We need a delivery robot for mid-size restaurants. It takes dishes from the kitchen to the tables, brings the empties back, and carries an advertising screen that helps pay for it. Owners can't find enough runners, and their servers walk all evening. Plan on about 4,000 a year. It's a mid-priced product: owners will set it against a wage, so cost matters, but guests see it up close and it can't look cheap.

It should carry four separate loads of up to 10 kg each, 40 kg in all. Every level must take a 26 cm plate with food standing 13 cm high. The advertising screen is 23.8 inch, upright, facing ahead. Staff pick the table on a touch screen, and it has to be easy to read for tall and short people, from straight on or from the side. It drives at 1 m/s, runs six hours on a charge and charges overnight on a dock. A technician must be able to change the battery on site.

Gaps between tables go down to 600 mm. Keep it under 700 mm front to back whatever it's doing, and under 1.55 m tall so that staff can see over it. Two people have to carry it up a step, so 65 kg at most, empty. Floors have 5 degree ramps and 5 mm door strips. It must notice feet, chair legs and table edges, and know where it is when guests crowd round it. Soup will get spilled: it should wipe out easily and never reach the electrics. The emergency stop must still work when any one part of it has failed.

**Design reasoning**

**What the floor and the dishes ask**

Fully loaded, the robot weighs about 58.6 + 40 = 98.6 kg, or 967 N. A 5 degree ramp pulls back with 967 × sin 5° = 84 N. Each level carries 98 N. For the structure under the touch screen I take a careless push of 50 N.

The narrow gap sets the width. Trays 486 mm wide leave 57 mm a side in a 600 mm gap. Wider trays would carry more, but every millimetre comes off the steering margin.

**Standing on casters, driving on springs**

The robot turns by two driven wheels near mid-length, with four casters round them. If all six were rigid, the drive wheels would hang about 7 mm clear at the foot of a ramp: the front casters stand 127 mm ahead of the wheels and the rear ones 221 mm behind, so 127 × tan 5° × 221/348 = 7 mm. If the body stood on the sprung wheels instead, 392 N of food on two springs of 3.2 N/mm at the wheel would sink it 61 mm.

So the body stands on its casters, and each drive wheel trails on its own arm, pressed down by a coil-over damper. The damper gives 70 N at 112 mm from the pivot, and the wheel is at 79 mm: 70 × 112/79 = 99 N, plus some 20 N of wheel weight, makes about 120 N whatever the load. The arm lets the wheel down 9.7 mm and up 6.2 mm. The damper's stroke ends the travel, so a wheel props the body if it leans.

The arm is 19 mm aluminium plate. Its pin runs in two bushes in one 38 mm block, so a single reamed bore aligns them. Two dowels set the wheel's toe.

**Wheel torque and grip**

The 110 mm wheels hold gearless hub motors, rated 4.5 N m and 10 N m peak. The ramp needs 84 × 0.055 / 2 = 2.3 N m each. At 1 m/s they turn at 174 rpm, or 18 rad/s. Soup could pass the bearings' own lips, so a shaft seal closes each motor round its axle. At 0.1 N m each (estimated) the two seals take 2 × 0.1 × 18 = 4 W.

The pivot lies 50 mm above the floor and 79 mm ahead of the axle, so thrust adds 50/79 of itself to the wheel's pressure. Climbing needs 42 N from a wheel pressed with 147 N, a friction of about 0.3 before rolling drag. Braking takes pressure off by the same share. At a friction of 0.7 the wheels hold back only 116 N together, which leaves 32 N over the pull of the ramp. Loaded, the robot must therefore go down ramps slowly. Even holding still takes a friction of 42/93 = 0.45, so for wet floors it must back down, where 0.3 will do. That needs a rear camera.

**A low chassis and an open load bay**

The chassis plate lies only 27 mm above the floor. The casters hang from steel plates raised on spacers above it, and the battery sits low behind the wheels. A steel deck on four posts carries most of the electronics and the frame.

The frame is two aluminium extrusions in front and one behind, 20 × 40 mm. The two middle trays rest on brackets at both ends. A rear pillar up to the top tray would stiffen it, but would close the third level from behind, so the top tray is a cantilever on two 12.7 mm aluminium arms. Its 98 N acts 228 mm from the middle of the uprights: 22 N m, or 6 MPa in the pair at their bolt holes. Over 725 mm of upright that tilts the tray by 0.005 rad, about 2 mm at its far edge.

Each tray skin is a closed dish under a silicone mat, so spills stay where they can be wiped. The lowest level's floor is an aluminium hatch on a foam gasket.

**A screen that turns to the reader**

A fixed touch screen would suit one height and one side. The 11.6 inch head therefore pans 35 degrees each way and tilts from upright to 45 degrees face-up.

Both axes use a hobby servo of 2 N m stall, of which I allow a third for continuous work. With the whole 1.4 kg head (estimated) taken at the glass, 62 mm ahead of the axis, tilt needs 0.85 N m. Direct drive would give 0.67. A 2:1 spur stage gives 1.2 after losses. Pan lifts nothing and has the same drive. The pan shaft runs in two 20 × 32 × 7 mm bearings in a milled base, and is hollow for the head's leads. Stop pins end both motions a degree past the controller's range.

**Sheet, mouldings and extrusions at 4,000 a year**

Covers are injection-moulded ABS: this volume carries the tools, and bosses, lugs and grilles come with the shot. Visible flanks lean 1.5 degrees and bosses 0.75 so that they leave the mould. White covers are painted.

Most plates and brackets are laser-cut and bent steel or aluminium, which needs few tools and allows late changes. Uprights, pivot blocks and the yoke are sawn from extrusions. Suspension pins are cold headed, the large gears sintered, and the foam parts die-cut.

**Eyes, power and the stop**

Two lidars look out of slots 165 mm up, 240 degrees in front and just over 180 behind. Four stereo cameras watch for low objects and table edges, and one camera reads the ceiling, which guests can't block. Motors, servos, dampers, casters, computers, displays and battery are also bought.

The pack holds 25.9 V × 28 Ah = 725 Wh, in 56 cells of 3.5 Ah. Cells of 2.6 Ah would fit the same case and cost less, but their 539 Wh would last only 539/114 = 4.7 hours at the full rated 114 W. The stop button has two contacts, each with its own lead and relay, in series in the drive supply. A controller compares them and locks out if they differ.

Leads rise inside the front column, and each has its own socket. Motor cables leave through the axles.

**Order of building and service**

The running gear goes onto the chassis plate first, then battery bay, posts and deck. The neck and head are built on a bench and plugged in while the column is open. Rear shell, middle trays, front shell and skirts follow, then the screen, the top tray's covers, and the mats last. The hatch opens onto the boards and the battery's plugs.

**Check against the brief**

- **Loads:** 4 × 10 kg. The top tray loaded at its far edge and the 50 N push, 43 + 60 N m, put 27 MPa in the front uprights, some 80 at a hole's edge, against 170 at yield: met. Trays and brackets are to be tested. The smallest mat is 350 × 286 mm and the lowest headroom 151 mm, under the top tray's root: met.
- **Size:** width 486 mm of 600, met. Length is about 560 mm, and 630 mm of 700 with the head fully turned: met. Height is about 1,410 mm of 1,550 at its highest, near 18 degrees of tilt: met.
- **Mass:** 58.6 kg of 65, met. Handholds are to be worked out.
- **Speed:** 1 m/s takes 18 rad/s of the motors' 150/4.5 = 33, met.
- **Six hours:** at the full rated 114 W, the seals' drag included, a new pack lasts 725/114 = 6.4 hours, but one faded to 80% only 5.1: missed. It needs a larger pack or a mean draw under 97 W. Over six hours a new one leaves 725/6 − 114 = 7 W for the brakes, rear camera and flank sensors. At full voltage two brakes would take about 20 W (estimated), so once open they must be held at half, which takes 5. The 2 W left for camera and sensors are tight. To be tested.
- **Overnight charge:** 28 Ah at 5 A is 5.6 hours, plus about one of taper (estimated): met, given a dock.
- **Ramps:** torque met; grip, braking, and tipping both across the slope and when braking backward down it, to be tested. On a sharp crest the wheel needs 7 mm, or 173 × tan 5° × 175/348 = 7.6 mm backing, with the casters swung round. It has 6.2, so it meets its stop: the damper must give it 1.4 mm more.
- **5 mm strips:** within the wheel's travel. From rest, though, the front casters, with about 364 N on them (estimated), need 0.75 × 364 = 273 N of push, a friction of 0.66: larger ones are to be worked out and tested.
- **Advertising screen:** 23.8 inch, upright, facing ahead: met.
- **Reading the touch screen, wiping out spills:** provided for; to be tested.
- **Sensing:** the view ahead and finding its place in a crowd are to be tested. The lidars leave a blind wedge beside each flank, and the trays hide its nearest strip from the side cameras: missed. Each flank needs a short-range sensor there, its field to be worked out. Behind, nothing sees what lies lower than the lidar, so the robot can't safely back down a ramp: missed. The rear camera's place, tilt and window are to be worked out.
- **Soup and the electrics:** the hatch's gasket and the hub motors' shaft seals are to be tested. Spills over a tray's edge can enter the column liner's bracket and lead slots, and run down to the head controller: missed. These slots need seals.
- **Single-fault stop:** two channels cut the drive supply, but only the motor driver brakes. If it fails, the robot coasts: missed. Each drive wheel needs a brake that springs shut when either channel opens; the torque that holds without tipping is to be worked out. Both contacts share one button, which can jam: a second is needed.
- **Battery change:** to be tested. After the hatch's eight screws and the battery lid's two, the pack, 190 × 80 mm in plan, lifts through an opening of 260 × 105 mm and comes out sideways under the first tray, with about 20 mm to spare in height, which is tight for a hand.
- **Cost and looks:** not costed; quotes and a painted sample are needed.

Other weak spots: there is no friction brake yet, so the robot must not park on a slope. The stop also cuts the neck servos, and the head may sink. A push of about 20 N at the head's top edge overpowers the tilt servo. That axis needs a balance spring and a slip clutch, to be sized.

**Not yet in the model that follows**

- Holding up its release: wheel brakes, rear camera, flank sensors, second stop button, dock, seals for the column's slots, more damper travel, larger casters, handholds, the tilt axis's balance spring and slip clutch, and a larger pack unless the mean draw proves to be under 97 W.

design.py (build123d, millimetres) builds the pieces and their assembly, and ends with product, the parts list, where each made piece names the folder of its shop programs. Part 1 of 5:

FILE: design.py
"""Restaurant delivery robot: two hub wheels on sprung trailing arms between four casters, four load levels, a 23.8 inch screen and a head that pans and tilts."""
import math
from functools import cache

from build123d import *


# Stock and moulding
THIN, LIGHT, SHEET, THICK, PLATE, BAR = 1.52, 2.28, 3.04, 4.76, 6.35, 12.7  # sheet gauges
WALL, SKIN = 3, 2.4  # walls of large and of small mouldings
ROOT = 0.75  # radius at the roots of ribs and bosses; inside corners between walls have half the wall
GAP = 0.3  # at the seams between covers
LEAN, DRAFT = math.tan(math.radians(1.5)), math.tan(math.radians(0.75))  # on show faces; on bosses and ribs
SHUT_OFF = math.tan(math.radians(5))  # where a mould's cavity shuts on its core
PITCH = {3: 0.5, 4: 0.7, 5: 0.8, 6: 1}  # ISO coarse threads
CLEAR = {3: 3.4, 4: 4.5, 5: 5.5, 6: 6.6}  # ISO 273 clearance holes
RIM_HOLE = 4.8  # ISO 273 coarse, for the M4 screws that stand far apart in a moulded rim
PILOT, PIN_DRAFT = {2.9: 2.3, 3.5: 2.8}, math.tan(math.radians(0.6))  # cored holes for thread-forming screws
TAPPING_HOLE = (3.2, 5.5)  # clearance and countersink for an ISO 7050 ST2.9 screw
PRESS, SEAT_PRESS = 0.03, 0.015  # holes for dowel pins and seats of bearings (N7) are so much under size
SIDES = (1, -1)

# Outer bodies, as rows: height, half width, y of the widest line, y of the crown, fullness, radius of the foot over a caster
FRONT_HULL = [(10, 199, 0, -242, 2.9, 53), (24, 206, 0, -247, 2.9, 58), (44, 216, 0, -255, 2.8, 65), (70, 228, 0, -263, 2.65, 67), (100, 236, 0, -273, 2.5, 62),
              (130, 239.5, 0, -282, 2.45, 42), (150, 240, 0, -281, 2.45, 25), (186, 240, 0, -278, 2.45, 0), (260, 239, 0, -278, 2.48, 0), (450, 234, 0, -277, 2.56, 0),
              (700, 220, 0, -269, 2.5, 0), (900, 210, 0, -261, 2.45, 0), (1040, 204, 0, -256, 2.45, 0), (1160, 199, 0, -252, 2.45, 0)]
REAR_HULL = [(10, 199, 0, 221, 3, 0), (24, 206, 0, 225, 3, 0), (44, 216, 0, 230, 3, 0), (70, 228, 0, 236, 3, 0), (100, 236, 0, 242, 3, 0), (130, 239.5, 0, 246, 3, 0),
             (150, 240, 0, 249, 3, 0), (186, 240, 0, 254, 3, 0), (260, 239, 0, 257, 2.95, 0), (330, 236, 0, 257.5, 2.85, 0), (410, 225, 0, 256, 2.8, 0),
             (490, 210, 0, 254, 2.8, 0), (590, 194, 0, 250.5, 2.8, 0), (670, 186, 0, 246, 2.8, 0)]
HULL = {-1: FRONT_HULL, 1: REAR_HULL}
FOOT_AT, FOOT_BLEND = (130, 198), 14
RIM_Z, SKIRT_Z, GATE_RELIEF = 24, 44, (14, 1.2, 0.8)  # the relief's width, its lip and its depth
WHEEL_ARCH, ARCH_FLARE = (4, -5, 66), 30  # y, z, radius; the radius of its blends into the rim's edge
SLOT_Z, SLOT_HALF, SLOT_END, SLOT_GAP, LIP_SLOPE = 165, 24, 62, 15, 1.25
DIP, DIP_FLAT, DIP_END = 12, 70, 150  # the front lip comes down round the base camera
RING_R, RING_W, ARC_END = 78, 13, 31
# The load bay's U, as rows: y and z of the seam between white and dark, y and z of the dark face
BAY = [(-220, 366, -204.8, 366), (-218, 335, -202, 338), (-210, 308, -194, 316), (-194, 287, -181, 299), (-172, 274, -163, 287), (-145, 267, -141, 282),
       (-115, 263, -114, 281), (-60, 260, -60, 281), (0, 259, 0, 281), (60, 260, 60, 281), (120, 263, 119, 281), (150, 267, 147, 282), (178, 274, 169, 287),
       (200, 287, 189, 299), (216, 308, 203, 316), (224, 335, 212, 338), (226, 366, 215, 366)]
FRONT_SEAM, WELL_TOP, LINER_Y, _ = BAY[0]
REAR_SEAM, _, PILLAR_Y, _ = BAY[-1]
WELL_FLOOR, LINER_FULL = BAY[8][3], 7
BAY_BEVEL, BEVEL_ZS, LINER_INSET = (12, 4), (285, 345), 1.5  # width and depth of the white edge's bevel, which runs out between two heights; the dark faces lie so far inside the white
LINER_TOP, COLLAR_Z, COLLAR = 1000, 1040, (125, 95, 2.3)  # the collar's arch: half width, rise, fullness
REAR_ARCH_Z, REAR_ARCH = 578, (119, 62, 2.6)
PILLAR_TOP, PILLAR_ROUND, CAP_Z = 726, 66, 596
# The hood, as rows: height, half width, y of its front, of its seam and of its back, fullness of the front. Its shoulders fall away under the turning head.
HOOD = [(980, 129, -258, -219.7, -204.8, 2.7), (1000, 127.5, -257, -219.7, -204.6, 2.7), (1040, 124, -255, -219, -201.5, 2.7), (1070, 120.5, -253.5, -210, -192, 2.7),
        (1100, 117, -252, -192, -173, 2.7), (1130, 113, -249, -158, -138, 2.7), (1150, 109, -232, -128, -108, 2.2), (1175, 103, -194, -90, -69, 2.15), (1200, 94, -161, -58, -34, 2.45),
        (1220, 83, -146, -46, -23, 2.7), (1230, 75, -139, -44, -22, 2.7), (1240, 65, -131, -43, -25, 2.7), (1255, 50, -119, -42, -31, 2.7)]
HOOD_TOP = 1236
HOOD_FRONT = [(z, half, seam - 2 * GAP, front, full, 0) for z, half, front, seam, back, full in HOOD]
HOOD_BACK = [(z, half, seam, back, LINER_FULL - (z - LINER_TOP) / 60, 0) for z, half, front, seam, back, full in HOOD]

# Chassis
PLATE_Z, POST_H, POST_D, POST_THREAD, BEAM_SPACER_D = 27, 160, 20, 14, 16
PLATE_TOP = PLATE_Z + PLATE
DECK_Z = PLATE_TOP + POST_H
DECK_TOP = DECK_Z + PLATE
POSTS = [(s * x, y) for x, y in ((67, -146), (145, 89)) for s in SIDES]
CASTER_H, CASTER_D, CASTER_TRAIL, CASTER_HOLES = 70, 50, 23, 48
CASTER_ROOM = CASTER_TRAIL + CASTER_D / 2 + 6  # plate, rims and battery bay stay outside this radius of a swivel
CASTERS = [(s * x, y) for x, y in ((117, -191), (92, 157)) for s in SIDES]
BEAM_YS = (CASTERS[0][1], CASTERS[2][1])
BEAM_SPACERS = [(s * 34, t * 21) for s in SIDES for t in SIDES]
RIM_SCREWS = {-1: [(s * x, y) for x, y in ((50, -226), (174, -122)) for s in SIDES], 1: [(s * x, y) for x, y in ((36, 203), (174, 88)) for s in SIDES]}
SKIRT_TAB = {-1: (50, -241), 1: (36, 217)}  # x, y of the face that the skirt's boss meets
SKIRT_SCREW_Z, BEAM, TAIL_BEAM, BUTTRESS_X = 54, (304, 66), 254, 62
WING_SCREW, WING_Z = {-1: (186, -122), 1: (192, 88)}, 47  # a skirt's flank is screwed down on a boss of its rim,
SEAM_SCREW, SEAM_Z = (211, 14), 75  # its tip up to the side bracket,
GUIDE_X, GUIDE_W, GUIDE_Z = 204, 11, 118  # and a tongue near its top runs into that bracket
SHELL_LUG, DECK_FRONT = (205, 90), -240
WHEEL_X, WHEEL_Y, WHEEL_R, WHEEL_W, AXLE_D, AXLE_FLATS = 155, -41, 55, 44, 15, 12.5
AXLE_PLAY, AXLE_PILOT, AXLE_LEAD = 0.02, 12.3, 16  # the axle's hole: play a side, the drill before the broach, the countersink
HUB_SEAL, HUB_SEAL_Z = (26, 20.04, 4), -25.1  # outside, bore, width; its inboard face, from the wheel's middle
AXLE_THREAD, AXLE_WASHER, AXLE_NUT = (12, 1.25, 11), (24, 13, 2.5), (18, 6)  # diameter, pitch, length past the arm; outside, bore, thickness; across flats, height
# The body stands on its four casters; each drive wheel trails on an arm from a low pivot, and its spring presses it to the floor
ARM_X, ARM_W, PIVOT_Y, PIVOT_Z, PIVOT_D = 119.5, 19.05, -120, 50, 12
SWING = (-7, 4.5)  # degrees down and up; at the upper stop a wheel props the body against leaning over its casters
ARM_INNER, ARM_OUTER, ARM_BOSSES = ARM_X - ARM_W / 2, ARM_X + ARM_W / 2, (13, 16, 11)  # radii round the pivot, the axle and the damper's pin
BUSH, PIVOT_SHIM = (14, 12, 20, 1), (18, 12, 0.5)  # outside, length, flange, its thickness; outside, bore, thickness
PIVOT_FOOT, PIVOT_L, PIVOT_HOLES, PIVOT_DOWEL, DOWEL_SUNK, DOWEL_SLIP, DOWEL_SLOT = 34, 38, (24, 24), (5, 12), 7, 5.03, 6
PIVOT_X, PIVOT_EYE = ARM_OUTER + BUSH[3] + PIVOT_L / 2, PIVOT_Z - PLATE_TOP
DAMPER_Y, DAMPER_Z, DAMPER_L, DAMPER_EYE, PIN_D = -8, 60, 110, 20, 8
DAMPER_X, BLOCK_EYE, BLOCK_W, BLOCK_HOLES = ARM_INNER - DAMPER_EYE / 2, DECK_Z - DAMPER_Z - DAMPER_L, 28, 18
BATTERY, BATTERY_Y = (190, 80, 157), 62
BAY_SCREWS = [(s * 100, BATTERY_Y + t * 22) for s in SIDES for t in SIDES]
LID_SCREWS = [(s * 108, BATTERY_Y) for s in SIDES]
DRIVER_AT, DRIVER_HOLES = (0, -58), (84, 108)
LIDAR_Y, REAR_LIDAR_Y, LIDAR_POST_H, LIDAR_POSTS, LIDAR_HOLES = -207, 198, 30, [(48, -216), (-48, -216), (0, -171)], 40
LIDAR_PLATE_Z = CASTER_H + PLATE + LIDAR_POST_H
LIDAR_FIELD, FIELD_MARGIN = 240, 3  # the slots' walls stay so far behind the edges of the front field, and behind the rear lidar's axis
CAMERA_TILT, CAMERA_HOLES, CAMERA_FEET, CAMERA_POST_H, BASE_CAMERA_Y = 38, 44, 72, 25, -245
COMPUTER_AT, COMPUTER_HOLES = (-50, -66), (84, 118)
ANDROID_AT, ANDROID, POWER_AT, POWER, CONTROL = (54, -72), (84, 120), (0, 146), (224, 74), (72, 58)
BOARD_T, BOARD_EDGE, BOARD_HOLE, BOARD_SPACER = 1.6, 4, 3.2, 5
IMU_AT, IMU_HOLES = (-170, -50), 30
WELL_Y = 3
WELL_POSTS, WELL_POST_H = [(s * 138, WELL_Y + t * 70) for t in SIDES for s in SIDES], 70
DECK_WAYS, DECK_WAY_D = [(0, -150), (150, -22), (-150, -10), (-140, 150)], 32
SIDE_X, SIDE_TAB_Y, TRIM_SCREW_X, TRIM_PAD = 222.5, SLOT_END - 1, 212, 4.9
SIDE_SCREWS, DISC_SCREWS = [(208, 35), (208, -35)], [(32, -14), (-32, -14), (0, 14)]
RING_BOARD_R, RING_BOARD_NOTCH, RING_SOCKET, RING_WAY = 75.5, (58, 27), (0, -25), (0, -50, 10)  # the notches clear the slots' ends; the lead's hole: y, z, diameter
CONTACT_ZS, CONTACT_Y, CONTACT, CONTACT_HOLES = (75, 102), 249, (84, 8), 56
CONTACT_SLEEVE, LOCK_WASHER = (5, 3.2, 6.5, 1), (6.2, 3.1, 0.8)  # outside, bore, flange, its thickness; outside, bore, thickness
RING_LUG, LUG_BARREL, LUG_SLEEVE = (5.7, 3.2, 0.75), (3.3, 4.8), (4.3, 10, 5)  # outside, bore, thickness; diameter, length; diameter, length, start from the screw
PANEL_X, PANEL_Y, PANEL_Z, PANEL_HOLE = 62, 258, 228, 16.2  # switch and charge socket
BACK_PLATE, BACK_PLATE_Y, BACK_PLATE_Z = (42, 80), 259.5, 312  # the raised field on the back

# Frame
UPRIGHT, UPRIGHT_X, CORE_X = (40, 20), 70, 10
BOLT_X, SCREEN_SCREW_X = UPRIGHT_X - CORE_X, UPRIGHT_X + CORE_X
FRONT_FACE, REAR_FACE = -213, 225  # the uprights' faces toward the bay
UPRIGHT_FRONT, FRONT_UPRIGHT_TOP, REAR_UPRIGHT_TOP = FRONT_FACE - UPRIGHT[1], 1010, 600
FOOT_BOLTS, FOOT_SCREWS = (24, 50), [(x, 26) for x in (-88, -35, 35, 88)]
TONGUE_W, TONGUE_L, TONGUE_HOLE, BRACKET_L = 150, 41, 31, 138
FRONT_BOLTS, REAR_BOLTS, LINER_SCREWS, CAP_SCREW, CONTROL_DROP = (30, 120), (110, 128), (63, 94), (30, 24), 67  # below the tongue
ARM_BOLTS, HOOD_BOLTS, SCREEN_SCREW_ZS, COLUMN_SCREW_X = (880, 926), (958, 988), (596, 958), 30
COLLAR_SCREW, HOOD_SCREW, TIP_SCREW, LINER_TOP_SCREW = (BOLT_X, 1058), (BOLT_X, 1080), (40, 1213), (COLUMN_SCREW_X, 973)
SHELF_Z, HOOD_DECK_Z, TIP_TAB_Y = 1113, 1195, -57
HOOD_BOSSES, SKY_Y, SKY_HOLES, SKY_WINDOW = [(s * 52, y) for y in (-104, -76) for s in SIDES], -100, 34, 24.5
PILLAR_SCREWS, WELL_SCREWS = [(s * x, z) for x, z in ((102, 567), (115, 490)) for s in SIDES], [(s * 133, 345) for s in SIDES]
WELL_ENDS, WELL_RECESS = {-1: LINER_Y, 1: PILLAR_Y}, 6.5
HATCH, HATCH_CORNER, HATCH_LEDGE, HATCH_BAR = (300, 270), 60, 20, 20
HATCH_SCREWS, GASKET_T, GASKET_GAP = [(s * 50, WELL_Y + t * 125) for s in SIDES for t in SIDES], 3, 2  # the gasket as cut, and its room

# Trays
TRAY, TRAY_FULL, TRAY_Y, TRAY_ZS, TRAY_H = (243, 208), 3.2, 5, (482, 705, 949), 15
MAT_T, MAT_INSET, LOW_MAT = 1.5, 10, (175, 143)
RECESS, TRAY_WALL, TRAY_SEAM, LIGHT_H = 2.2, 2.2, 5, 6.5
CARRIER_TOP = -RECESS - TRAY_WALL
CARRIER_LOW = CARRIER_TOP - THICK
TONGUE_ZS = [z + CARRIER_LOW for z in TRAY_ZS[:2]]
TRAY_MOUNTS = [(s * BOLT_X, y - TRAY_Y) for y in (FRONT_FACE + TONGUE_HOLE, REAR_FACE - TONGUE_HOLE) for s in SIDES]
PAN_SCREWS = [(s * x, y) for x, y in ((200, 0), (160, 140), (160, -140)) for s in SIDES]  # from below, into blind bosses of the skin
PAN_WALL, SKIN_BOSS, BOSS_ROOM = 2, 6, 7.2
PAN_FLOOR = PAN_WALL - TRAY_H
LIGHT_ENDS = ((229, -122), (120, 199))
BELLY_DEPTH, ROOT_DEPTH, BLISTER_AT, BLISTER_TURN = 46, 93, (188, -92), -12

# Screen and pods; their z is the screen's normal, 0 on the glass
SCREEN, SCREEN_ROUND, SCREEN_SEAM, SCREEN_T, SCREEN_TILT = (181, 325), 95, 17, 27, 3
SCREEN_AT = Pos(0, -276.5, 765) * Rot(90 - SCREEN_TILT, 0, 0)
GLASS_T, GLASS_INSET, HEAD_INSET, GLASS_ROOM, SCREEN_PANEL = 2, 10.5, 9.4, 1.2, (308, 538, 11)
BEZEL_SCREW_X, BAR_VS, SCREEN_BAR, PANEL_BOSS_X = 171, (210, -165), (352, 30), 130  # two bars carry the panel
BEZEL_SCREWS = [(s * BEZEL_SCREW_X, v) for v in (*BAR_VS, 50, -250) for s in SIDES]
PANEL_BOSSES = [(s * PANEL_BOSS_X, v) for v in BAR_VS for s in SIDES]
CHIN_CAMERA, CHIN_AT = (55, 10, 10), Pos(0, 5.5 - SCREEN[1], -12) * Rot(-CAMERA_TILT, 0, 0)  # it looks ahead and down, along its -y
POD, POD_AT, POD_FRONT, POD_BACK, POD_SCREW, BUTTON_Z, POD_BUTTON_D, POD_BUTTON_X = (26.5, 42.5), (177, 145), 16, -44, (12, 22), -10, 30, 12
POD_RELIEF = 4  # at the mouth of each boss
GRILLE_AT, GRILLE, GRILLE_HALO, SPEAKER_Y = (56, 1108), (20.5, 10.5), (25, 17.5), -236
STOP_Y, STOP_Z = -21, 1211

# Neck and head; the head's z is its face's normal
NECK_Y, TILT_Z, TILT_DRAWN, PAN, TILT = -223, 1210, 17, 35, 45
HEAD, HEAD_FULL, HEAD_SEAM, PIVOT_V, PIVOT_S = (167, 122), 3.2, 24, -67, -62
HEAD_AT = Pos(0, NECK_Y, TILT_Z) * Rot(90 - TILT_DRAWN, 0, 0) * Pos(0, -PIVOT_V, -PIVOT_S)
HEAD_PANEL, HEAD_SCREWS, FRAME_S, FACE_CAMERA_V = (266, 156, 5), [(s * 100, t * 96) for s in SIDES for t in SIDES], -12, 96
SOUND_HOLES, SOUND_HOLE_D = [(s * 85, 6 - HEAD[1], -30) for s in SIDES], 4
MODULE, GEAR_TEETH, PINION_TEETH, GEAR_W, TOOTH_PLAY = 1, 44, 22, 8, 0.06
GEAR_SET, GEAR_SET_ANGLES, GEAR_SET_GAP = (4, 10), (225, 315), 8  # two set screws on a gear's idle side, where two teeth each are left out
PAN_STOP_R, PAN_STOP_ANGLES, PAN_STOP, PAN_STOP_SUNK = 16.8, (30, 150), (4, 12), 5
TILT_STOP_R, TILT_STOP, STOP_PLAY, END_PLAY = 14.5, (5, 50), 0.5, 0.3
CENTRES = MODULE * (GEAR_TEETH + PINION_TEETH) / 2
BASE_FLANGE, BASE_H, BASE_LIP, BASE_SCREW = 8, 27, 7, (56, 33)
NECK_D, NECK_BEARING, NECK_R, YOKE_Z, YOKE_W, SHAFT_TOP = 20, (32, 7), 20, 1180, 36, 1196
SERVO_EARS, SERVO_EAR_T, SERVO_PINION, SERVO_SPACER = [(x, s * 5) for x in (-34.85, 14.65) for s in SIDES], 2.5, 12.1, 20
SERVO_SPLINE, SPLINE_L, EYELET = (25, 5.9, 5.4), 3.3, (4.4, 3.1, 6, 0.5)  # teeth, outside, root; outside, bore, flange, its thickness
CHEEK_X, CHEEK_SCREWS = YOKE_W / 2 + 0.6, (-2, 22)
PAN_GEAR_Z = SHELF_Z + BASE_FLANGE + SERVO_EAR_T - SERVO_PINION - GEAR_W
TILT_GEAR_X = CHEEK_X + PLATE + SERVO_SPACER + SERVO_EAR_T - SERVO_PINION - GEAR_W

X, Y, Z = Vector(1, 0, 0), Vector(0, 1, 0), Vector(0, 0, 1)
ON = (Align.CENTER, Align.CENTER, Align.MIN)
UNDER = (Align.CENTER, Align.CENTER, Align.MAX)
CUT, KEEP = Mode.SUBTRACT, Mode.INTERSECT


# ---------------------------------------------------------------- Plain tools

def seat(at, way):
    """A place whose z points along way."""
    return Location(Plane(origin=at, z_dir=way))


def grid(at, size):
    return [(at[0] + s * size[0] / 2, at[1] + t * size[1] / 2) for s in SIDES for t in SIDES]


def board_holes(at, size):
    return grid(at, [v - 2 * BOARD_EDGE for v in size])


def block(x0, x1, y0, y1, z0, z1):
    return Solid.make_box(abs(x1 - x0), abs(y1 - y0), abs(z1 - z0), Plane(origin=(min(x0, x1), min(y0, y1), min(z0, z1))))


def rod(at, way, length, d, taper=0.0):
    """A round bar from at along way; taper widens it as it goes."""
    plane = Plane(origin=at, z_dir=way)
    return Solid.make_cone(d / 2, d / 2 + taper * length, length, plane) if taper else Solid.make_cylinder(d / 2, length, plane)


def notch(at, way, depth, size, grow=0.0):
    """A notch in a moulding's rim, with its floor at that point; its sides lean open along way, so that the mould shuts on a slope."""
    return Solid.make_loft([Wire.make_rect(*(v + 2 * (grow + rise * SHUT_OFF) for v in size), Plane(Vector(at) + way * rise)) for rise in (-grow, depth)], ruled=True)


def turned(profile, at=(0, 0, 0), way=Z):
    """The outline (radius, height) revolved about way."""
    return seat(at, way) * Solid.revolve(Face(Wire.make_polygon([(r, 0, h) for r, h in profile])), 360, Axis.Z)


def tapped(at, way, d, depth):
    """A blind tapped hole, drilled three pitches deeper than its thread."""
    core, end = (d - PITCH[d]) / 2, depth + 3 * PITCH[d]
    return turned([(0, 0), (d / 2, 0), (d / 2, depth), (core, depth), (core, end), (0, end + 0.6 * core)], at, way)


def bore(at, way, length, d, lead=0.5):
    """A through bore with a lead-in at each end."""
    return turned([(0, 0), (d / 2 + lead, 0), (d / 2, lead), (d / 2, length - lead), (d / 2 + lead, length), (0, length)], at, way)


def dowel_seat(at, way, d, depth):
    """A blind hole, reamed tight for a dowel pin."""
    r, core = (d - PRESS) / 2, d / 2 - 0.1
    return turned([(0, 0), (r, 0), (r, depth), (core, depth), (core, depth + 0.5), (0, depth + 0.5 + 0.6 * core)], at, way)


def sunk(at, way, d, depth):
    """Clearance and countersink for an ISO 10642 screw whose head lies flush at at."""
    return turned([(0, -2), (1.12 * d + 0.05, -2), (1.12 * d + 0.05, 0), (1.12 * d, 0), (CLEAR[d] / 2, 1.12 * d - CLEAR[d] / 2), (CLEAR[d] / 2, depth), (0, depth)], at, way)


def along_x(outline, x0=-300, x1=300):
    """A side outline, as (y, z) corners or a wire on x = 0, drawn out across the robot."""
    wire = outline if isinstance(outline, Wire) else Wire.make_polygon([(0, y, z) for y, z in outline])
    return Solid.extrude(Face(wire), X * (x1 - x0)).moved(Pos(x0, 0, 0))


def inside_corners(part, shortest=0.0, turn=30):
    """The edges along which two faces of a part meet in an inside corner of so many degrees or more."""
    sides = {}
    for face in part.faces():
        for edge in face.edges().filter_by(lambda e: e.length > shortest):
            sides.setdefault(edge, []).append(face)
    bend = lambda edge, a, b: a.normal_at(edge @ 0.5).get_signed_angle(b.normal_at(edge @ 0.5), edge % 0.5)
    return ShapeList(edge for edge, faces in sides.items() if len(faces) == 2 and bend(edge, *faces) < -turn)


def pair(x, *rest):
    return [(s * x, *rest) for s in SIDES]


def mirrored(half):
    return [*half, *((-x, y) for x, y in reversed(half) if x)]


def strip(path, t):
    """Section of a sheet bent along the centre line path, with an inside radius of one thickness."""
    points = [Vector(*p) for p in path]
    normals = [Z.cross(b - a).normalized() for a, b in zip(points, points[1:])]
    mitres = [normals[0], *((a + b) / (1 + a.dot(b)) for a, b in zip(normals, normals[1:])), normals[-1]]
    face = Face(Wire.make_polygon([p + m * (t / 2) for p, m in zip(points, mitres)][::-1] + [p - m * (t / 2) for p, m in zip(points, mitres)]))
    for p, m, a, b in zip(points[1:], mitres[1:], normals, normals[1:]):
        inward = math.copysign(t / 2, a.cross(b).Z)
        for corner, radius in ((p + m * inward, t), (p - m * inward, 2 * t)):
            face = face.fillet_2d(radius, [face.vertices().sort_by_distance(corner)[0]])
    return face


# ---------------------------------------------------------------- Sculpted bodies

def level(rows, at):
    """The row at any station, on curves that pass through the rows and never overshoot them."""
    k = max([0] + [i for i, row in enumerate(rows[:-1]) if row[0] <= at])
    rate = lambda i, j: (rows[i + 1][j] - rows[i][j]) / (rows[i + 1][0] - rows[i][0])

    def slope(i, j):
        p, q = rate(max(i - 1, 0), j), rate(min(i, len(rows) - 2), j)
        return 2 * p * q / (p + q) if p * q > 0 else 0

    h = rows[k + 1][0] - rows[k][0]
    t = (at - rows[k][0]) / h
    return [(1 + 2 * t) * (1 - t) ** 2 * rows[k][j] + t * (1 - t) ** 2 * h * slope(k, j) + t * t * (3 - 2 * t) * rows[k + 1][j] + t * t * (t - 1) * h * slope(k + 1, j)
            for j in range(1, len(rows[0]))]


def steps(a, b, count):
    return [a + (b - a) * k / count for k in range(count + 1)]


def bow(half, depth, n, lean=0.0, count=24):
    """Points of half a superellipse, from (half, 0) over (0, depth); its sides lean in for draft."""
    points = []
    for angle in steps(0, math.pi, count):
        c, s = math.cos(angle), abs(math.sin(angle))
        r = (abs(c) ** n + s ** n) ** (-1 / n)
        points.append(((half - lean * depth * r * s) * r * c, depth * r * s))
    return points


def footed(points, radius, inset):
    """The bow with a round foot blended in over each caster, and then inset."""
    right = []
    for u, v in points[:len(points) // 2 + 1]:  # the foot's flank leans in 6 degrees
        r = math.hypot(u, v)
        inside = radius ** 2 - ((FOOT_AT[0] * v - FOOT_AT[1] * u) / r) ** 2
        foot = (FOOT_AT[0] * u + FOOT_AT[1] * v) / r + math.copysign(math.sqrt(abs(inside)), inside)
        grown = (max(r, foot) + max(FOOT_BLEND - abs(r - foot), 0) ** 2 / (4 * FOOT_BLEND)) / r
        right.append(Vector(min(u * grown, right[-1].X - 4 * LEAN * (v * grown - right[-1].Y)) if right and u > FOOT_AT[0] else u * grown, v * grown))
    normals = [X, *((b - a).cross(Z).normalized() for a, b in zip(right, right[2:])), Y]
    right = [tuple(p - normal * inset)[:2] for p, normal in zip(right, normals)]
    return right + [(-u, v) for u, v in right[-2::-1]]


def spline(points, way=None, lean=0.0):
    """A smooth edge through points; with way, it leaves along way and comes back against it."""
    ends = way and [(way * s - X * lean) * (points[1] - points[0]).length for s in SIDES]
    return Edge.make_spline(points, ends, parameters=list(range(len(points))), scale=False)


def contour(rows, z, inset=0.0, feet=False):
    """The level curve of a body at height z, inset from its surface."""
    (half, base, crown, n, foot), above = level(rows, z), level(rows, z + 0.01)
    steep = lambda j, value: inset * math.hypot(1, (above[j] - value) / 0.01)
    if feet:
        points = footed(bow(half, abs(crown - base), n, LEAN, 64), foot, steep(0, half))
    else:
        points = bow(half - steep(0, half), abs(crown - base) - steep(2, crown), n, LEAN, 32 if n > 3.1 else 24)
    way = Y * math.copysign(1, crown - base)
    return spline([Vector(u, base, z) + way * v for u, v in points], way, LEAN)


def closed(edge, *corners):
    path = [edge @ 1, *corners, edge @ 0]
    return Wire([edge, *(Edge.make_line(a, b) for a, b in zip(path, path[1:]))])


def channel(outer, inner):
    return Wire([outer, Edge.make_line(outer @ 1, inner @ 1), inner, Edge.make_line(inner @ 0, outer @ 0)])


def shell(rows, z0, z1, count, wall=WALL, feet=False):
    return Solid.make_loft([channel(contour(rows, z, 0, feet), contour(rows, z, wall, feet)) for z in steps(z0, z1, count)])


def filled(rows, z0, z1, count, inset=0.0, feet=False):
    return Solid.make_loft([closed(contour(rows, z, inset, feet)) for z in steps(z0, z1, count)])


def hull_x(y, z):
    """Half width of the white body at y, z."""
    half, _, crown, n, _ = level(HULL[-1 if y < 0 else 1], z)
    return (half - LEAN * abs(y)) * (1 - (y / crown) ** n) ** (1 / n)


def oval(size, n, cap=None):
    """Outline of a full oval as a function of inset and height; with cap, only its two ends are curved, so deep."""
    def outline(inset, z):
        straight = size[1] - cap if cap else 0
        points = bow(size[0] - inset, size[1] - straight - inset, n)
        top, low = (spline([Vector(u, s * (straight + v), z) for u, v in points], Y * s) for s in SIDES)
        return channel(top, low) if cap else Wire([top, low])
    return outline


def rounding(start, end, count=5):
    """Stations (inset, z) of a quarter ellipse that leaves start level and meets end all but upright."""
    last = math.radians(84)
    return [(start[0] + (end[0] - start[0]) * math.sin(a) / math.sin(last), start[1] + (end[1] - start[1]) * (1 - math.cos(a)) / (1 - math.cos(last))) for a in steps(0, last, count)]


def swept(outline, *runs, ring=False):
    """A section carried round an outline. It passes through stations (inset, z); a list of stations is a smooth curve.
    Flat faces close it at its first and last station, unless it is a ring."""
    runs = [run if isinstance(run, list) else [run] for run in runs]
    joints = [(a[-1], b[0]) for a, b in zip(runs, runs[1:] + runs[:ring]) if math.dist(a[-1], b[0]) > 1e-6]
    faces = [f for run in runs + joints if len(run) > 1 for f in Shell.make_loft([outline(*s) for s in run], ruled=len(run) == 2).faces()]
    solid = Solid(Shell(faces + ([] if ring else [Face(outline(*runs[0][0])), Face(outline(*runs[-1][-1]))])))
    return solid.fix() if solid.volume > 0 else Solid(solid.wrapped.Reversed()).fix()


def arch(z, size, y0, y1, grow=0.0):
    """An arch that springs at z, with all that lies under it, drawn out from y0 to y1."""
    edge = spline([Vector(u, y0, z + v) for u, v in bow(size[0] + grow, size[1] + grow, size[2])], Z)
    wide = size[0] + grow + 30
    return Solid.extrude(Face(closed(edge, Vector(-wide, y0, z - 600), Vector(wide, y0, z - 600))), Y * (y1 - y0))


def bay_stations(count=48):
    rows = [(k, *row) for k, row in enumerate(BAY)]
    return [level(rows, k) for k in steps(0, len(BAY) - 1, count)]


def bay_room(grow):
    """All that lies on the dark side of the seam, grown toward the white."""
    seam = [Vector(0, y, z) for y, z, _, _ in bay_stations()]
    ways = [Z * -1, *(b - a for a, b in zip(seam, seam[2:])), Z]
    edge = spline([p - X.cross(t).normalized() * grow for p, t in zip(seam, ways)])
    return along_x(closed(edge, edge @ 1 + Z * 900, edge @ 0 + Z * 900))


def bevel_share(z):
    t = min(max((BEVEL_ZS[1] - z) / (BEVEL_ZS[1] - BEVEL_ZS[0]), 0), 1)
    return t * t * (3 - 2 * t)


def well_inset(z):
    """The well's edge lies just inside the bevel's."""
    return LINER_INSET + (BAY_BEVEL[1] + GAP - LINER_INSET) * bevel_share(z)


def bay_bevel(grow):
    """The two wedges that bevel the white edge round the foot of the load bay, grown into the wall."""
    seam = [Vector(0, y, z) for y, z, _, _ in bay_stations(32)]
    on_hull = lambda p, inset=0.0: p + X * (hull_x(p.Y, p.Z) - inset)
    wires = []
    for before, p, after in zip(seam[:1] + seam, seam, seam[1:] + seam[-1:]):
        width, depth = BAY_BEVEL[0] * (1 + bevel_share(p.Z)) / 2, well_inset(p.Z) - GAP - max(p.Z - BEVEL_ZS[1], 0) / 10
        edge, crease = on_hull(p, depth), on_hull(p - X.cross(after - before).normalized() * width)
        slope = crease - edge
        edge -= slope.cross(on_hull(after) - on_hull(before)).normalized() * grow
        near, far = edge - slope * 0.6, edge + slope * 1.5
        wires.append(Wire.make_polygon([near, far, far + X * 20, near + X * 20]))
    wedge = Solid.make_loft(wires)
    return [wedge, wedge.mirror(Plane.YZ)]


def bevel_lips(side):
    """The wall behind the bevel."""
    inside = filled(HULL[side], 220, WELL_TOP + 10, 4, WALL / 2)
    return [wedge & inside for wedge in bay_bevel(WALL)]


# ---------------------------------------------------------------- Base covers

def wheel_arch(grow=0.0):
    """The arch over a wheel, which flares out into the rim's lower edge."""
    y, z, r = WHEEL_ARCH
    rise = RIM_Z + ARCH_FLARE - z
    reach = math.sqrt((r + ARCH_FLARE) ** 2 - rise ** 2)
    flares = [rod((-300, y + s * reach, z + rise), X, 600, 2 * (ARCH_FLARE - grow)) for s in SIDES]
    return rod((-300, y, z), X, 600, 2 * (r + grow)) + block(-300, 300, y - reach, y + reach, z, z + rise * r / (r + ARCH_FLARE) + grow).cut(*flares)


def ring_seat(grow=0.0):
    return rod((-300, 0, SLOT_Z), X, 600, 2 * (RING_R + grow))


def seam_gap(side):
    return block(-300, 300, -side * 50, side * GAP / 2, 0, 400)


def lip_z(x):
    """The front skirt's upper edge."""
    t = min(max((abs(x) - DIP_FLAT) / (DIP_END - DIP_FLAT), 0), 1)
    return SLOT_Z - SLOT_HALF - DIP * (1 - t * t * (3 - 2 * t))


def dip(rise):
    edge = spline([Vector(x, -320, lip_z(x) + rise) for x in steps(DIP_END - 8, 8 - DIP_END, 28)])
    return Solid.extrude(Face(closed(edge, edge @ 1 + Vector(-20, 0, 4), edge @ 0 + Vector(20, 0, 4))), Y * 115)


def rim_lugs(side):
    """Flats that reach under the chassis plate."""
    (x0, y0), _, (x1, y1), _ = RIM_SCREWS[side]
    return [lug for s in SIDES for lug in (block(s * (x0 - 12), s * (x0 + 12), y0 - side * 10, side * 300, RIM_Z, PLATE_Z), block(s * (x1 - 7), s * 300, y1 - 12, y1 + 12, RIM_Z, PLATE_Z))]


def fin(side, z, plan, land=()):
    """A level fin on each flank of a cover that draws along y. plan: corners (x, distance from the seam); z: its underside.
    It thickens toward the wall, but for a flat land between two such distances."""
    tip = min(v for _, v in plan) - 1
    near, far = land or (tip, tip)
    edge = [(tip, (tip - near) * PIN_DRAFT), *((v, 0) for v in land), (far + 200, 200 * PIN_DRAFT)]
    wedge = along_x([(side * v, z - t) for v, t in edge] + [(side * v, z + SKIN + t) for v, t in edge[::-1]])
    return [Solid.extrude(Face(Wire.make_polygon([(s * x, side * v, z - 5) for x, v in plan])), Z * 12) & wedge for s in SIDES]


def lugs(side, z, screw_at, slot, inside):
    """Fins with a fork for an upright screw; the fork opens toward the seam, and so leads the cover on."""
    x, y = screw_at[0], abs(screw_at[1])
    forks = [cut for s in SIDES for cut in (rod((s * x, side * y, z - 1), Z, 5, slot), Solid.extrude(Face(Wire.make_polygon(
        [(s * x + u, side * (y - v), z - 1) for u, v in mirrored([(slot / 2, 0), (slot / 2 + 1, 10)])])), Z * 5))]
    return [(part & inside).cut(*forks) for part in fin(side, z, [(x - 7, y - 9), (260, y - 9), (260, y + 170), (x - 9.5, y + 170)], (y + 1, y + 5))]


def gate_relief(side, z, way):
    """Room in a cover's edge at that height, behind a lip, for the stub of its neighbour's gate, which lies along way"""
    width, lip, depth = GATE_RELIEF
    return notch(Vector(0, level(HULL[side], z)[2] - side * (lip + WALL), z) - way * depth, way, 2 * depth, (width, 2 * WALL))


def lower_rim(side):
    rows, feet, (tab_x, tab_y) = HULL[side], side < 0, SKIRT_TAB[side]
    with BuildPart() as rim:
        add(shell(rows, RIM_Z, SKIRT_Z, 2, feet=feet))
        inside = filled(rows, RIM_Z - 4, SKIRT_Z, 3, WALL / 2, feet)
        add([lug & inside for lug in rim_lugs(side)])
        for s in SIDES:  # forked tabs that take the skirt's screws
            with BuildSketch(Plane.XY.offset(PLATE_Z)):
                with Locations((s * tab_x, tab_y - side * 1.4)):
                    Rectangle(16, 3.4)
            extrude(amount=SKIRT_SCREW_Z + 6 - PLATE_Z, taper=0.6)
            add(rod((s * tab_x, tab_y - 5, SKIRT_SCREW_Z), Y, 10, 3.8), mode=CUT)
            add(block(s * tab_x - 1.9, s * tab_x + 1.9, tab_y - 5, tab_y + 5, SKIRT_SCREW_Z, 70), mode=CUT)
        add([rod((x, y, WING_Z), -Z, WING_Z - PLATE_Z + 1, 7.2, DRAFT) for x, y in pair(*WING_SCREW[side])])
        add([rod((x, y, WING_Z), -Z, 18, PILOT[3.5], -PIN_DRAFT) for x, y in pair(*WING_SCREW[side])], mode=CUT)
        add([wheel_arch(), gate_relief(side, SKIRT_Z, Z), *(rod((x, y, 20), Z, 10, RIM_HOLE) for x, y in RIM_SCREWS[side])], mode=CUT)
    return rim.part


def make_front_rim():
    return lower_rim(-1)


def make_rear_rim():
    return lower_rim(1)


def contact_rib(z, inset, tip):
    """A rib that carries a charge contact out to the dock."""
    outline = oval((CONTACT[0] / 2 + 4, CONTACT[1] / 2 + 2), 6)
    return Pos(0, tip, z) * Rot(-90, 0, 0) * swept(outline, (inset, 0), (inset - 1.2, -30))


def edge_draft(z, way):
    """Slopes an edge of the front skirt across its wall, so that the core draws."""
    return Solid.make_loft([closed(contour(FRONT_HULL, z, inset, True).moved(Pos(0, 0, way * (0.05 + inset / 5)))) for inset in (-1, WALL + 1)], ruled=True)


def buttress(x, edge, z):
    """A rib that ends just short of a steel plate's edge, so that a kick goes into the chassis."""
    side = math.copysign(1, edge)
    return Solid.make_loft([Wire.make_rect(1.5 + grow, 24 + grow, Plane((x, edge + side * (0.6 + grow / (2 * DRAFT)), z), X, Y)) for grow in (0, 1.3)], ruled=True)


def guide_tongues(side):
    near, far = GUIDE_X - GUIDE_W / 2, GUIDE_X + GUIDE_W / 2
    tip, root = SIDE_TAB_Y - 9, SIDE_TAB_Y + 3
    return fin(side, GUIDE_Z - SKIN / 2, [(near + 1.5, tip), (far - 1.5, tip), (far - 0.1, tip + 4), (far, root), (260, root), (260, 230), (near - 2, 230), (near + 0.1, tip + 4)])


def skirt(side):
    rows, feet, (tab_x, tab_y) = HULL[side], side < 0, SKIRT_TAB[side]
    sections = 16 if feet else 8
    with BuildPart() as part:
        add(shell(rows, SKIRT_Z, SLOT_Z - SLOT_HALF, sections, feet=feet))
        inside = filled(rows, SKIRT_Z, SLOT_Z - SLOT_HALF, sections, WALL / 2, feet)
        add(lugs(side, WING_Z, WING_SCREW[side], 3.8, inside) + lugs(side, SEAM_Z - SKIN, SEAM_SCREW, CLEAR[3], inside) + [tongue & inside for tongue in guide_tongues(side)])
        for s in SIDES:  # bosses and ribs
            add(buttress(s * BUTTRESS_X, BEAM_YS[side > 0] + side * BEAM[1] / 2, CASTER_H + PLATE / 2) & inside)
            add(rod((s * tab_x, tab_y, SKIRT_SCREW_Z), Y * side, 40, 7.5, DRAFT) & inside)
        fillet(inside_corners(part.part, 20), ROOT)
        add([rod((s * tab_x, tab_y, SKIRT_SCREW_Z), Y * side, 12, PILOT[3.5], -PIN_DRAFT) for s in SIDES], mode=CUT)
        if feet:
            add([dip(0), edge_draft(SKIRT_Z, 1) - block(-10, 10, -300, -200, 0, 100), edge_draft(SLOT_Z - SLOT_HALF, -1)], mode=CUT)  # edges sloped
        else:
            add([contact_rib(z, 0, CONTACT_Y) - inside for z in CONTACT_ZS])
            fillet(inside_corners(part.part, CONTACT[0]), ROOT)
            add([contact_rib(z, SKIN, CONTACT_Y - WALL) for z in CONTACT_ZS], mode=CUT)
            add([rod((s * CONTACT_HOLES / 2, CONTACT_Y - 5, z), Y, 10, CONTACT_SLEEVE[0] + 0.2) for z in CONTACT_ZS for s in SIDES], mode=CUT)
        add([wheel_arch(), ring_seat(), seam_gap(side)], mode=CUT)
    return part.part


def make_front_skirt():
    return skirt(-1)


def make_rear_skirt():
    return skirt(1)


def slot_mouth(side, half):
    """Side view of a sensor slot, half high, with its round end."""
    y, far = side * (SLOT_END + SLOT_HALF), side * 320
    end = Edge.make_three_point_arc((0, y, SLOT_Z + half), (0, y - side * half, SLOT_Z), (0, y, SLOT_Z - half))
    return along_x(closed(end, Vector(0, far, SLOT_Z - half), Vector(0, far, SLOT_Z + half)))


def slot_lip(side, way, grow):
    """The sloping lip under (way -1) or over (way 1) a slot."""
    half, _, crown, n, _ = level(HULL[side], SLOT_Z + way * 28)
    wires = []
    for z in (SLOT_Z + way * 50, SLOT_Z + way * 11):
        points = []
        for u, v in bow(half, abs(crown), n, LEAN, 48):
            edge = lip_z(u) if side == way == -1 else SLOT_Z + way * SLOT_HALF
            normal = Vector(math.copysign(abs(u / half) ** (n - 1), u) / half, side * (v / abs(crown)) ** (n - 1) / abs(crown)).normalized()
            points.append(Vector(u, side * v, z) + normal * (LIP_SLOPE * (way * (z - edge) + 2.3) - 1.6 * grow))
        wires.append(closed(spline(points)))
    return Solid.make_loft(wires, ruled=True)


def slot_air(side, grow):
    """The air in a sensor slot, grown into the trim's wall. The wall falls back behind the lidar's field: 240 degrees in front, and over 180 at the rear."""
    air = slot_mouth(side, SLOT_HALF - GAP - WALL + grow)
    if side < 0:
        air += dip(GAP + WALL - grow)
        back = math.radians(LIDAR_FIELD / 2 - 90)
        wall = [(x, LIDAR_Y + x * math.tan(back) + (FIELD_MARGIN + grow) / math.cos(back)) for x in (205 - grow, 27)]
        waist = Solid.extrude(Face(Wire.make_polygon([(x, y, 100) for x, y in mirrored([(208 - grow, 0), *wall])])), Z * 120)
    else:
        waist = filled([(z, 208, 0, REAR_LIDAR_Y - FIELD_MARGIN, 3, 0) for z in (100, 220)], 100, 220, 1, grow)
    near, far = SLOT_GAP + grow, SLOT_GAP + grow + 280 * DRAFT
    gap = along_x([(side * 50, SLOT_Z - near), (side * 330, SLOT_Z - far), (side * 330, SLOT_Z + far), (side * 50, SLOT_Z + near)])
    return air - waist - (slot_lip(side, 1, grow) - gap) - (slot_lip(side, -1, grow) - gap)


def sensor_notch(side, grow=0.0):
    """Room for a lidar's head."""
    r, y = 26 + grow, LIDAR_Y if side < 0 else REAR_LIDAR_Y
    nose = Edge.make_three_point_arc((r, y, 140), (0, y + side * r, 140), (-r, y, 140))
    mouth = r + (abs(y) - 150) * SHUT_OFF
    return Solid.extrude(Face(closed(nose, Vector(-mouth, side * 150, 140), Vector(mouth, side * 150, 140))), Z * 39.5)


def slot_trim(side):
    top = SLOT_Z + SLOT_HALF - GAP
    with BuildPart() as trim:
        add(slot_air(side, WALL) & filled(HULL[side], 120, 195, 5))
        fillet(inside_corners(trim.part, 200), WALL / 2)  # behind the lips
        fillet([edge for edge in trim.edges() if edge.length > 50 and abs((edge @ 0.5).X) < 150 and abs((edge @ 0.5).Y) < 200], 1.5 * WALL)  # behind the slot's wall
        add(slot_air(side, 0), mode=CUT)
        add(sensor_notch(side), mode=CUT)
        fillet([edge for edge in inside_corners(trim.part, 10, 35) if (edge @ 0.5).Z > SLOT_Z - SLOT_HALF + WALL + 1], WALL / 2)
        with Locations((0, level(HULL[side], top)[2] - side * (WALL - 0.5), top)):  # pad for the gate
            Box(GATE_RELIEF[0], 1.6, 1.5, align=UNDER)
        for s in SIDES:  # screw pads in the slot's ends
            add(rod((s * TRIM_SCREW_X, side * SIDE_TAB_Y, SLOT_Z), Y * side, TRIM_PAD, 8.5))
            add(rod((s * TRIM_SCREW_X, side * 55, SLOT_Z), Y * side, 15, CLEAR[3]), mode=CUT)
        if side < 0:  # window of the base camera
            with BuildSketch(Plane.XZ.offset(255)):
                with Locations((0, 139.5)):
                    SlotOverall(58, 9)
            extrude(amount=30, mode=CUT)
    return trim.part


def make_front_trim():
    return slot_trim(-1)


def make_rear_trim():
    return slot_trim(1)


def flank(depth):
    """The body's side round a ring light, depth under its surface."""
    wires = []
    for z in steps(SLOT_Z - 90, SLOT_Z + 90, 6):
        x = level(FRONT_HULL, z)[0] + 0.5 - depth
        wires.append(closed(Edge.make_three_point_arc((x - 7, -90, z), (x, 0, z), (x - 7, 90, z)), Vector(200, 90, z), Vector(200, -90, z)))
    return Solid.make_loft(wires)


def light_arcs(grow):
    ring = rod((190, 0, SLOT_Z), X, 60, 2 * (RING_R - GAP + grow)) - rod((190, 0, SLOT_Z), X, 60, 2 * (RING_R - RING_W - grow))
    return ring - block(180, 260, -90, 90, SLOT_Z - ARC_END + grow, SLOT_Z + ARC_END - grow)

RING_X = SIDE_X + BOARD_T  # the lit face of the ring board
RING_SPRUE, RING_SPRUE_D = (level(FRONT_HULL, SLOT_Z)[0] + 0.3 - SKIN, 0, SLOT_Z), 8  # drilled out of the web
DISC_FLAT_Z = SLOT_Z - RING_R + RING_W + GAP / 2 + 0.4  # a flat under the side disc leaves room for the stub of its gate


def make_ring_light():
    with BuildPart() as light:
        add((flank(SKIN + 0.2) & rod((190, 0, SLOT_Z), X, 60, 2 * (RING_R - RING_W + 3))) - flank(2 * SKIN))  # web behind the side disc
        add([arc for arc in ((flank(0) - flank(SKIN + 1)) & light_arcs(0)).solids()])
        add([rod((RING_X, y, SLOT_Z + z), X, 14 - BOARD_T, 11.5, DRAFT) for y, z in DISC_SCREWS])
        add([rod((RING_X + 2, y, SLOT_Z + z), X, 20, 7.6, DRAFT) for y, z in DISC_SCREWS], mode=CUT)
        add([rod((RING_X, y, SLOT_Z + z), X, 3, CLEAR[3]) for y, z in DISC_SCREWS], mode=CUT)
        add([*(slot_mouth(s, SLOT_HALF + GAP) for s in SIDES), rod(Vector(RING_SPRUE) + X, -X, SKIN + 2, RING_SPRUE_D)], mode=CUT)
    return light.part


def make_side_disc():
    with BuildPart() as disc:
        add((flank(0) & rod((190, 0, SLOT_Z), X, 60, 2 * (RING_R - GAP))) - flank(SKIN))
        add([light_arcs(GAP / 2), block(190, 250, -20, 20, 0, DISC_FLAT_Z), *(slot_mouth(s, SLOT_HALF) for s in SIDES)], mode=CUT)
        add([rod((RING_X + 2, y, SLOT_Z + z), X, 14.3 - BOARD_T, 6.6, DRAFT) for y, z in DISC_SCREWS])
        add([rod((RING_X + 2, y, SLOT_Z + z), X, 11, PILOT[2.9], -PIN_DRAFT) for y, z in DISC_SCREWS], mode=CUT)
    return disc.part


# ---------------------------------------------------------------- Body covers

screen_outline = oval(SCREEN, 3, SCREEN_ROUND)


def screen_recess(grow):
    return SCREEN_AT * swept(screen_outline, (-0.4 - grow, -SCREEN_T - grow), (-3.4 - grow, 13 - grow))


def recess_y(z, depth=0.0):
    """y of the screen recess's floor at height z, depth behind it."""
    floor = Plane(SCREEN_AT * Pos(0, 0, -SCREEN_T - depth))
    return floor.origin.Y + (z - floor.origin.Z) * math.tan(math.radians(SCREEN_TILT))


def front_skin(z0, z1, count):
    """A stretch of the white front, with the flat recess that the screen lies in."""
    pan = screen_recess(WALL) & filled(FRONT_HULL, z0 - 5, z1 + 5, count, WALL / 2) & block(-200, 200, -300, 0, z0, z1)
    return (shell(FRONT_HULL, z0, z1, count) + pan) - screen_recess(0)


SPRUE_Z = 545
SCREEN_WAYS = [(0, 500, 30), (0, 900, 30), (0, SPRUE_Z, 14)]  # x, z, diameter


def deck_lugs(side):
    """A shell's two lugs, which are screwed to the deck from below"""
    return lugs(side, DECK_Z - SKIN, SHELL_LUG, CLEAR[3], filled(HULL[side], SLOT_Z, 230, 3, WALL / 2))


def lug_roots(shell_part):
    return [edge for edge in inside_corners(shell_part, 50) if (edge @ 0.5).Z < DECK_TOP]


def make_front_shell():
    with BuildPart() as part:
        add(front_skin(SLOT_Z + SLOT_HALF, COLLAR_Z, 12))
        add(bevel_lips(-1))
        add([bay_room(GAP), *bay_bevel(0), ring_seat(), gate_relief(-1, SLOT_Z + SLOT_HALF, -Z)], mode=CUT)
        add(deck_lugs(-1) + [buttress(s * BUTTRESS_X, DECK_FRONT, DECK_TOP + 3) & filled(FRONT_HULL, SLOT_Z, 230, 3, WALL / 2) for s in SIDES])
        fillet(lug_roots(part.part), ROOT)
        add([rod((x, LINER_Y - 4.5, z), -Y, 50, 6.3, DRAFT) & filled(FRONT_HULL, z - 20, z + 20, 1, WALL / 2) for x, z in WELL_SCREWS])  # bosses and ways
        add([rod((s * SCREEN_SCREW_X, UPRIGHT_FRONT, z), -Y, UPRIGHT_FRONT - recess_y(z, WALL / 2), 9.5, DRAFT) for s in SIDES for z in SCREEN_SCREW_ZS])
        add([rod((x, LINER_Y - 4.5, z), -Y, 26, PILOT[2.9], -PIN_DRAFT) for x, z in WELL_SCREWS]
            + [rod((s * SCREEN_SCREW_X, UPRIGHT_FRONT, z), -Y, 40, 5.4, -PIN_DRAFT) for s in SIDES for z in SCREEN_SCREW_ZS]
            + [rod((s * BOLT_X, -225, z), -Y, 40, 14) for s in SIDES for z in ARM_BOLTS + HOOD_BOLTS]
            + [rod((x, -225, z), -Y, 60, d) for x, z, d in SCREEN_WAYS], mode=CUT)
    return part.part


def grille_holes():
    """Holes over each speaker; round them the pattern fades out in dimples."""
    holes = []
    for u, v in ((3.4 * (column + row % 2 / 2), 2.95 * row) for row in range(-6, 7) for column in range(-8, 8)):
        out = math.hypot(u / GRILLE_HALO[0], v / GRILLE_HALO[1])
        for x, z in pair(GRILLE_AT[0] + u, GRILLE_AT[1] + v):
            half, _, crown, n, _ = level(FRONT_HULL, z)
            face = crown * (1 - (abs(x) / (half + LEAN * crown)) ** n) ** (1 / n)
            if math.hypot(u / GRILLE[0], v / GRILLE[1]) < 0.97:
                holes.append(rod((x, SPEAKER_Y, z), -Y, 25, 1.7))
            elif out < 1:
                holes.append(rod((x, face + 0.8, z), -Y, 5, 1.5 if out < 0.85 else 1.1))
    return holes


COLLAR_SPRUE, COLLAR_SPRUE_D = (0, recess_y(COLLAR_SCREW[1]), COLLAR_SCREW[1]), 8  # drilled out, behind the screen


def make_collar():
    x, z = COLLAR_SCREW
    with BuildPart() as collar:
        add(front_skin(COLLAR_Z + GAP, COLLAR_Z + 105, 2) & arch(COLLAR_Z, COLLAR, -300, FRONT_SEAM - GAP))
        inside = filled(FRONT_HULL, COLLAR_Z, COLLAR_Z + 105, 2, WALL / 2)
        for s in SIDES:  # speaker seats and screw cups
            ring = swept(oval(GRILLE, 2), (-1, 0), (-2.8, 0), (-3.1, 20), (-0.7, 20), ring=True)
            add((Pos(s * GRILLE_AT[0], SPEAKER_Y, GRILLE_AT[1]) * Rot(90, 0, 0) * ring) & inside)
            add(rod((s * x, FRONT_FACE, z), -Y, FRONT_FACE - recess_y(z, WALL / 2), 13, DRAFT))
        fillet(inside_corners(collar.part, 30), ROOT)
        add([cut for s in SIDES for cut in (rod((s * x, FRONT_FACE - SKIN, z), -Y, 30, 8.4, DRAFT), rod((s * x, FRONT_FACE, z), -Y, 5, CLEAR[4]))], mode=CUT)
        add([*grille_holes(), rod(Vector(COLLAR_SPRUE) - Y, Y, WALL + 2, COLLAR_SPRUE_D)], mode=CUT)
    return collar.part


def panel_pad(s, inset):
    return rod((s * PANEL_X, PANEL_Y - inset, PANEL_Z), -Y, 16, 32 - 2 * inset, LEAN)


def back_plate(inset):
    return Pos(0, BACK_PLATE_Y - inset, BACK_PLATE_Z) * Rot(-90, 0, 0) * swept(oval(BACK_PLATE, 3, 20), (inset + 1, 0), (inset - 1, -10))


def make_rear_shell():
    top = REAR_ARCH_Z + REAR_ARCH[1] + 5
    bosses = [(x, PILLAR_Y + 4.5, z) for x, z in PILLAR_SCREWS + WELL_SCREWS]
    with BuildPart() as part:
        add(shell(REAR_HULL, SLOT_Z + SLOT_HALF, top, 10))
        add(bevel_lips(1))
        add([bay_room(GAP), *bay_bevel(0), ring_seat(), seam_gap(1), gate_relief(1, SLOT_Z + SLOT_HALF, -Z)], mode=CUT)
        add(block(-200, 200, 200, 300, REAR_ARCH_Z - 30, top + 5) - arch(REAR_ARCH_Z, REAR_ARCH, 190, 310), mode=CUT)
        inside = filled(REAR_HULL, SLOT_Z + SLOT_HALF, top, 10, WALL / 2)
        add([rod(at, Y, 40, 6.3, DRAFT) & inside for at in bosses] + [panel_pad(s, 0) - inside for s in SIDES] + deck_lugs(1))
        fillet(lug_roots(part.part), ROOT)
        add(back_plate(0) - inside)
        add([rod(at, Y, 10, PILOT[2.9], -PIN_DRAFT) for at in bosses] + [panel_pad(s, SKIN) for s in SIDES] + [back_plate(WALL)], mode=CUT)
        add([rod((s * PANEL_X, 250, PANEL_Z), Y, 15, PANEL_HOLE) for s in SIDES], mode=CUT)
    return part.part


def well_section(station, inset):
    seam, face = Vector(0, *station[:2]), Vector(0, *station[2:])
    way = (face - seam).normalized()
    half = hull_x(seam.Y, seam.Z) - well_inset(seam.Z)
    return spline([seam + X * u + way * v for u, v in bow(half - inset, (face - seam).length - inset, LINER_FULL, LEAN, 32)], way, LEAN)


WELL_SPRUE, MAT_FLOOR = (0, WELL_Y, 10), WELL_FLOOR - 0.7  # x, y, diameter
HATCH_Z = MAT_FLOOR - SHEET
LEDGE_Z, WELL_COLLAR, HATCH_BOSS, HATCH_PILOT = HATCH_Z - GASKET_GAP, 8.5, 6.6, 11


def hatch_seat(grow, z0, z1):
    with BuildPart() as part:
        with BuildSketch(Plane.XY.offset(z0)):
            with Locations((0, WELL_Y)):
                RectangleRounded(HATCH[0] + 2 * grow, HATCH[1] + 2 * grow, HATCH_CORNER + grow)
        extrude(amount=z1 - z0, taper=-1)
    return part.part


def well_moulding():
    floor, post_top = MAT_FLOOR, DECK_TOP + WELL_POST_H
    with BuildPart() as well:
        add(Solid.make_loft([channel(well_section(s, 0), well_section(s, WALL)) for s in bay_stations(32)]))
        add(Pos(0, WELL_Y, 0) * swept(oval(LOW_MAT, TRAY_FULL), (-0.4, floor), (-1, floor + 8)), mode=CUT)
        add(hatch_seat(2.8, LEDGE_Z - SKIN, floor - 1))  # ledge for the hatch and its gasket, over the battery and the boards
        add(hatch_seat(0.5, LEDGE_Z, floor + 2), mode=CUT)
        with BuildSketch(Plane.XY.offset(LEDGE_Z - SKIN)):
            depth = HATCH[1] / 2 - HATCH_LEDGE - HATCH_BAR / 2
            with Locations(*[(0, WELL_Y + s * (HATCH_BAR + depth) / 2) for s in SIDES]):
                RectangleRounded(HATCH[0] - 2 * HATCH_LEDGE, depth, HATCH_CORNER - HATCH_LEDGE)
        extrude(amount=SKIN, mode=CUT)
        for places, d, low in ((WELL_POSTS, WELL_COLLAR, post_top), (HATCH_SCREWS, HATCH_BOSS, HATCH_Z - HATCH_PILOT - 2)):  # the hatch seats on these, not on the gasket
            add([turned([(0, low), (d / 2 - 0.15, low), (d / 2, LEDGE_Z - 1), (d / 2 - 0.05, HATCH_Z), (0, HATCH_Z)], (x, y, 0)) for x, y in places])
        add([rod((x, y, post_top), Z, 10, CLEAR[4]) for x, y in WELL_POSTS] + [rod((x, y, HATCH_Z), -Z, HATCH_PILOT, PILOT[2.9], -PIN_DRAFT) for x, y in HATCH_SCREWS]
            + [rod((*WELL_SPRUE[:2], LEDGE_Z), -Z, SKIN, WELL_SPRUE[2])], mode=CUT)
        for s, y in WELL_ENDS.items():  # pads for the screws into the white shells
            add([along_x([(y - s * 0.2, z - 6), (y + s * 4.05, z - 6), (y + s * 4.45, WELL_TOP - 0.5), (y + s * 2.5, WELL_TOP - 0.5)], x - 5, x + 5) for x, z in WELL_SCREWS])
        for s in SIDES:
            with BuildSketch(Plane((s * 210, 0, WELL_FLOOR - 2.6), Y, (s * 0.13, 0, 1))):
                RectangleRounded(34, 20, 3)
                RectangleRounded(31.6, 17.6, 1.8, mode=CUT)
            extrude(amount=4, dir=Z, mode=CUT)
    return well.part


def make_load_well():
    with BuildPart() as well:
        add(well_moulding())
        for s, y in WELL_ENDS.items():
            r = WELL_RECESS / 2
            add([turned([(0, -4), (r + 4, -4), (CLEAR[3] / 2, r - CLEAR[3] / 2), (CLEAR[3] / 2, 8), (0, 8)], (x, y, z), Y * s) for x, z in WELL_SCREWS], mode=CUT)
    return well.part


def liner_rows():
    return [(z, hull_x(FRONT_SEAM, z) - LINER_INSET, FRONT_SEAM, LINER_Y, LINER_FULL, 0) for z in steps(WELL_TOP - 30, LINER_TOP + 30, 7)]


def tongue_slots(y):
    return [block(-TONGUE_W / 2 - 0.5, TONGUE_W / 2 + 0.5, y - 12, y + 12, z - THICK - 4, z + 0.5) for z in TONGUE_ZS]


COLUMN_SCREWS = [(s * COLUMN_SCREW_X, z - LINER_SCREWS[0]) for z in TONGUE_ZS for s in SIDES] + [(s * LINER_TOP_SCREW[0], LINER_TOP_SCREW[1]) for s in SIDES]
TRAY_WAY_X, PLUG_WAY = 88, (11, 7)  # the slots in the column liner pass a light's plug


def make_column_liner():
    with BuildPart() as liner:
        add(shell(liner_rows(), WELL_TOP + GAP, LINER_TOP, 7, SKIN))
        add([rod((x, FRONT_FACE + THICK, z), Y, 2, 13) for x, z in COLUMN_SCREWS])
        add([sunk((x, LINER_Y, z), -Y, 4, 5) for x, z in COLUMN_SCREWS] + tongue_slots(LINER_Y), mode=CUT)
        add([block(s * BOLT_X - 7, s * BOLT_X + 7, -215, -200, ARM_BOLTS[0] - 11, TRAY_ZS[2] + CARRIER_LOW + 0.5) for s in SIDES], mode=CUT)
        add(rod((0, -215, ARM_BOLTS[1] - 4), Y, 15, 20), mode=CUT)
        with BuildSketch(Plane.XZ.offset(215)):
            with Locations(*[(s * (TRAY_WAY_X + 14), z - 1) for z in TONGUE_ZS for s in SIDES]):
                RectangleRounded(*PLUG_WAY, 1.5)
        extrude(amount=-15, mode=CUT)
    return liner.part
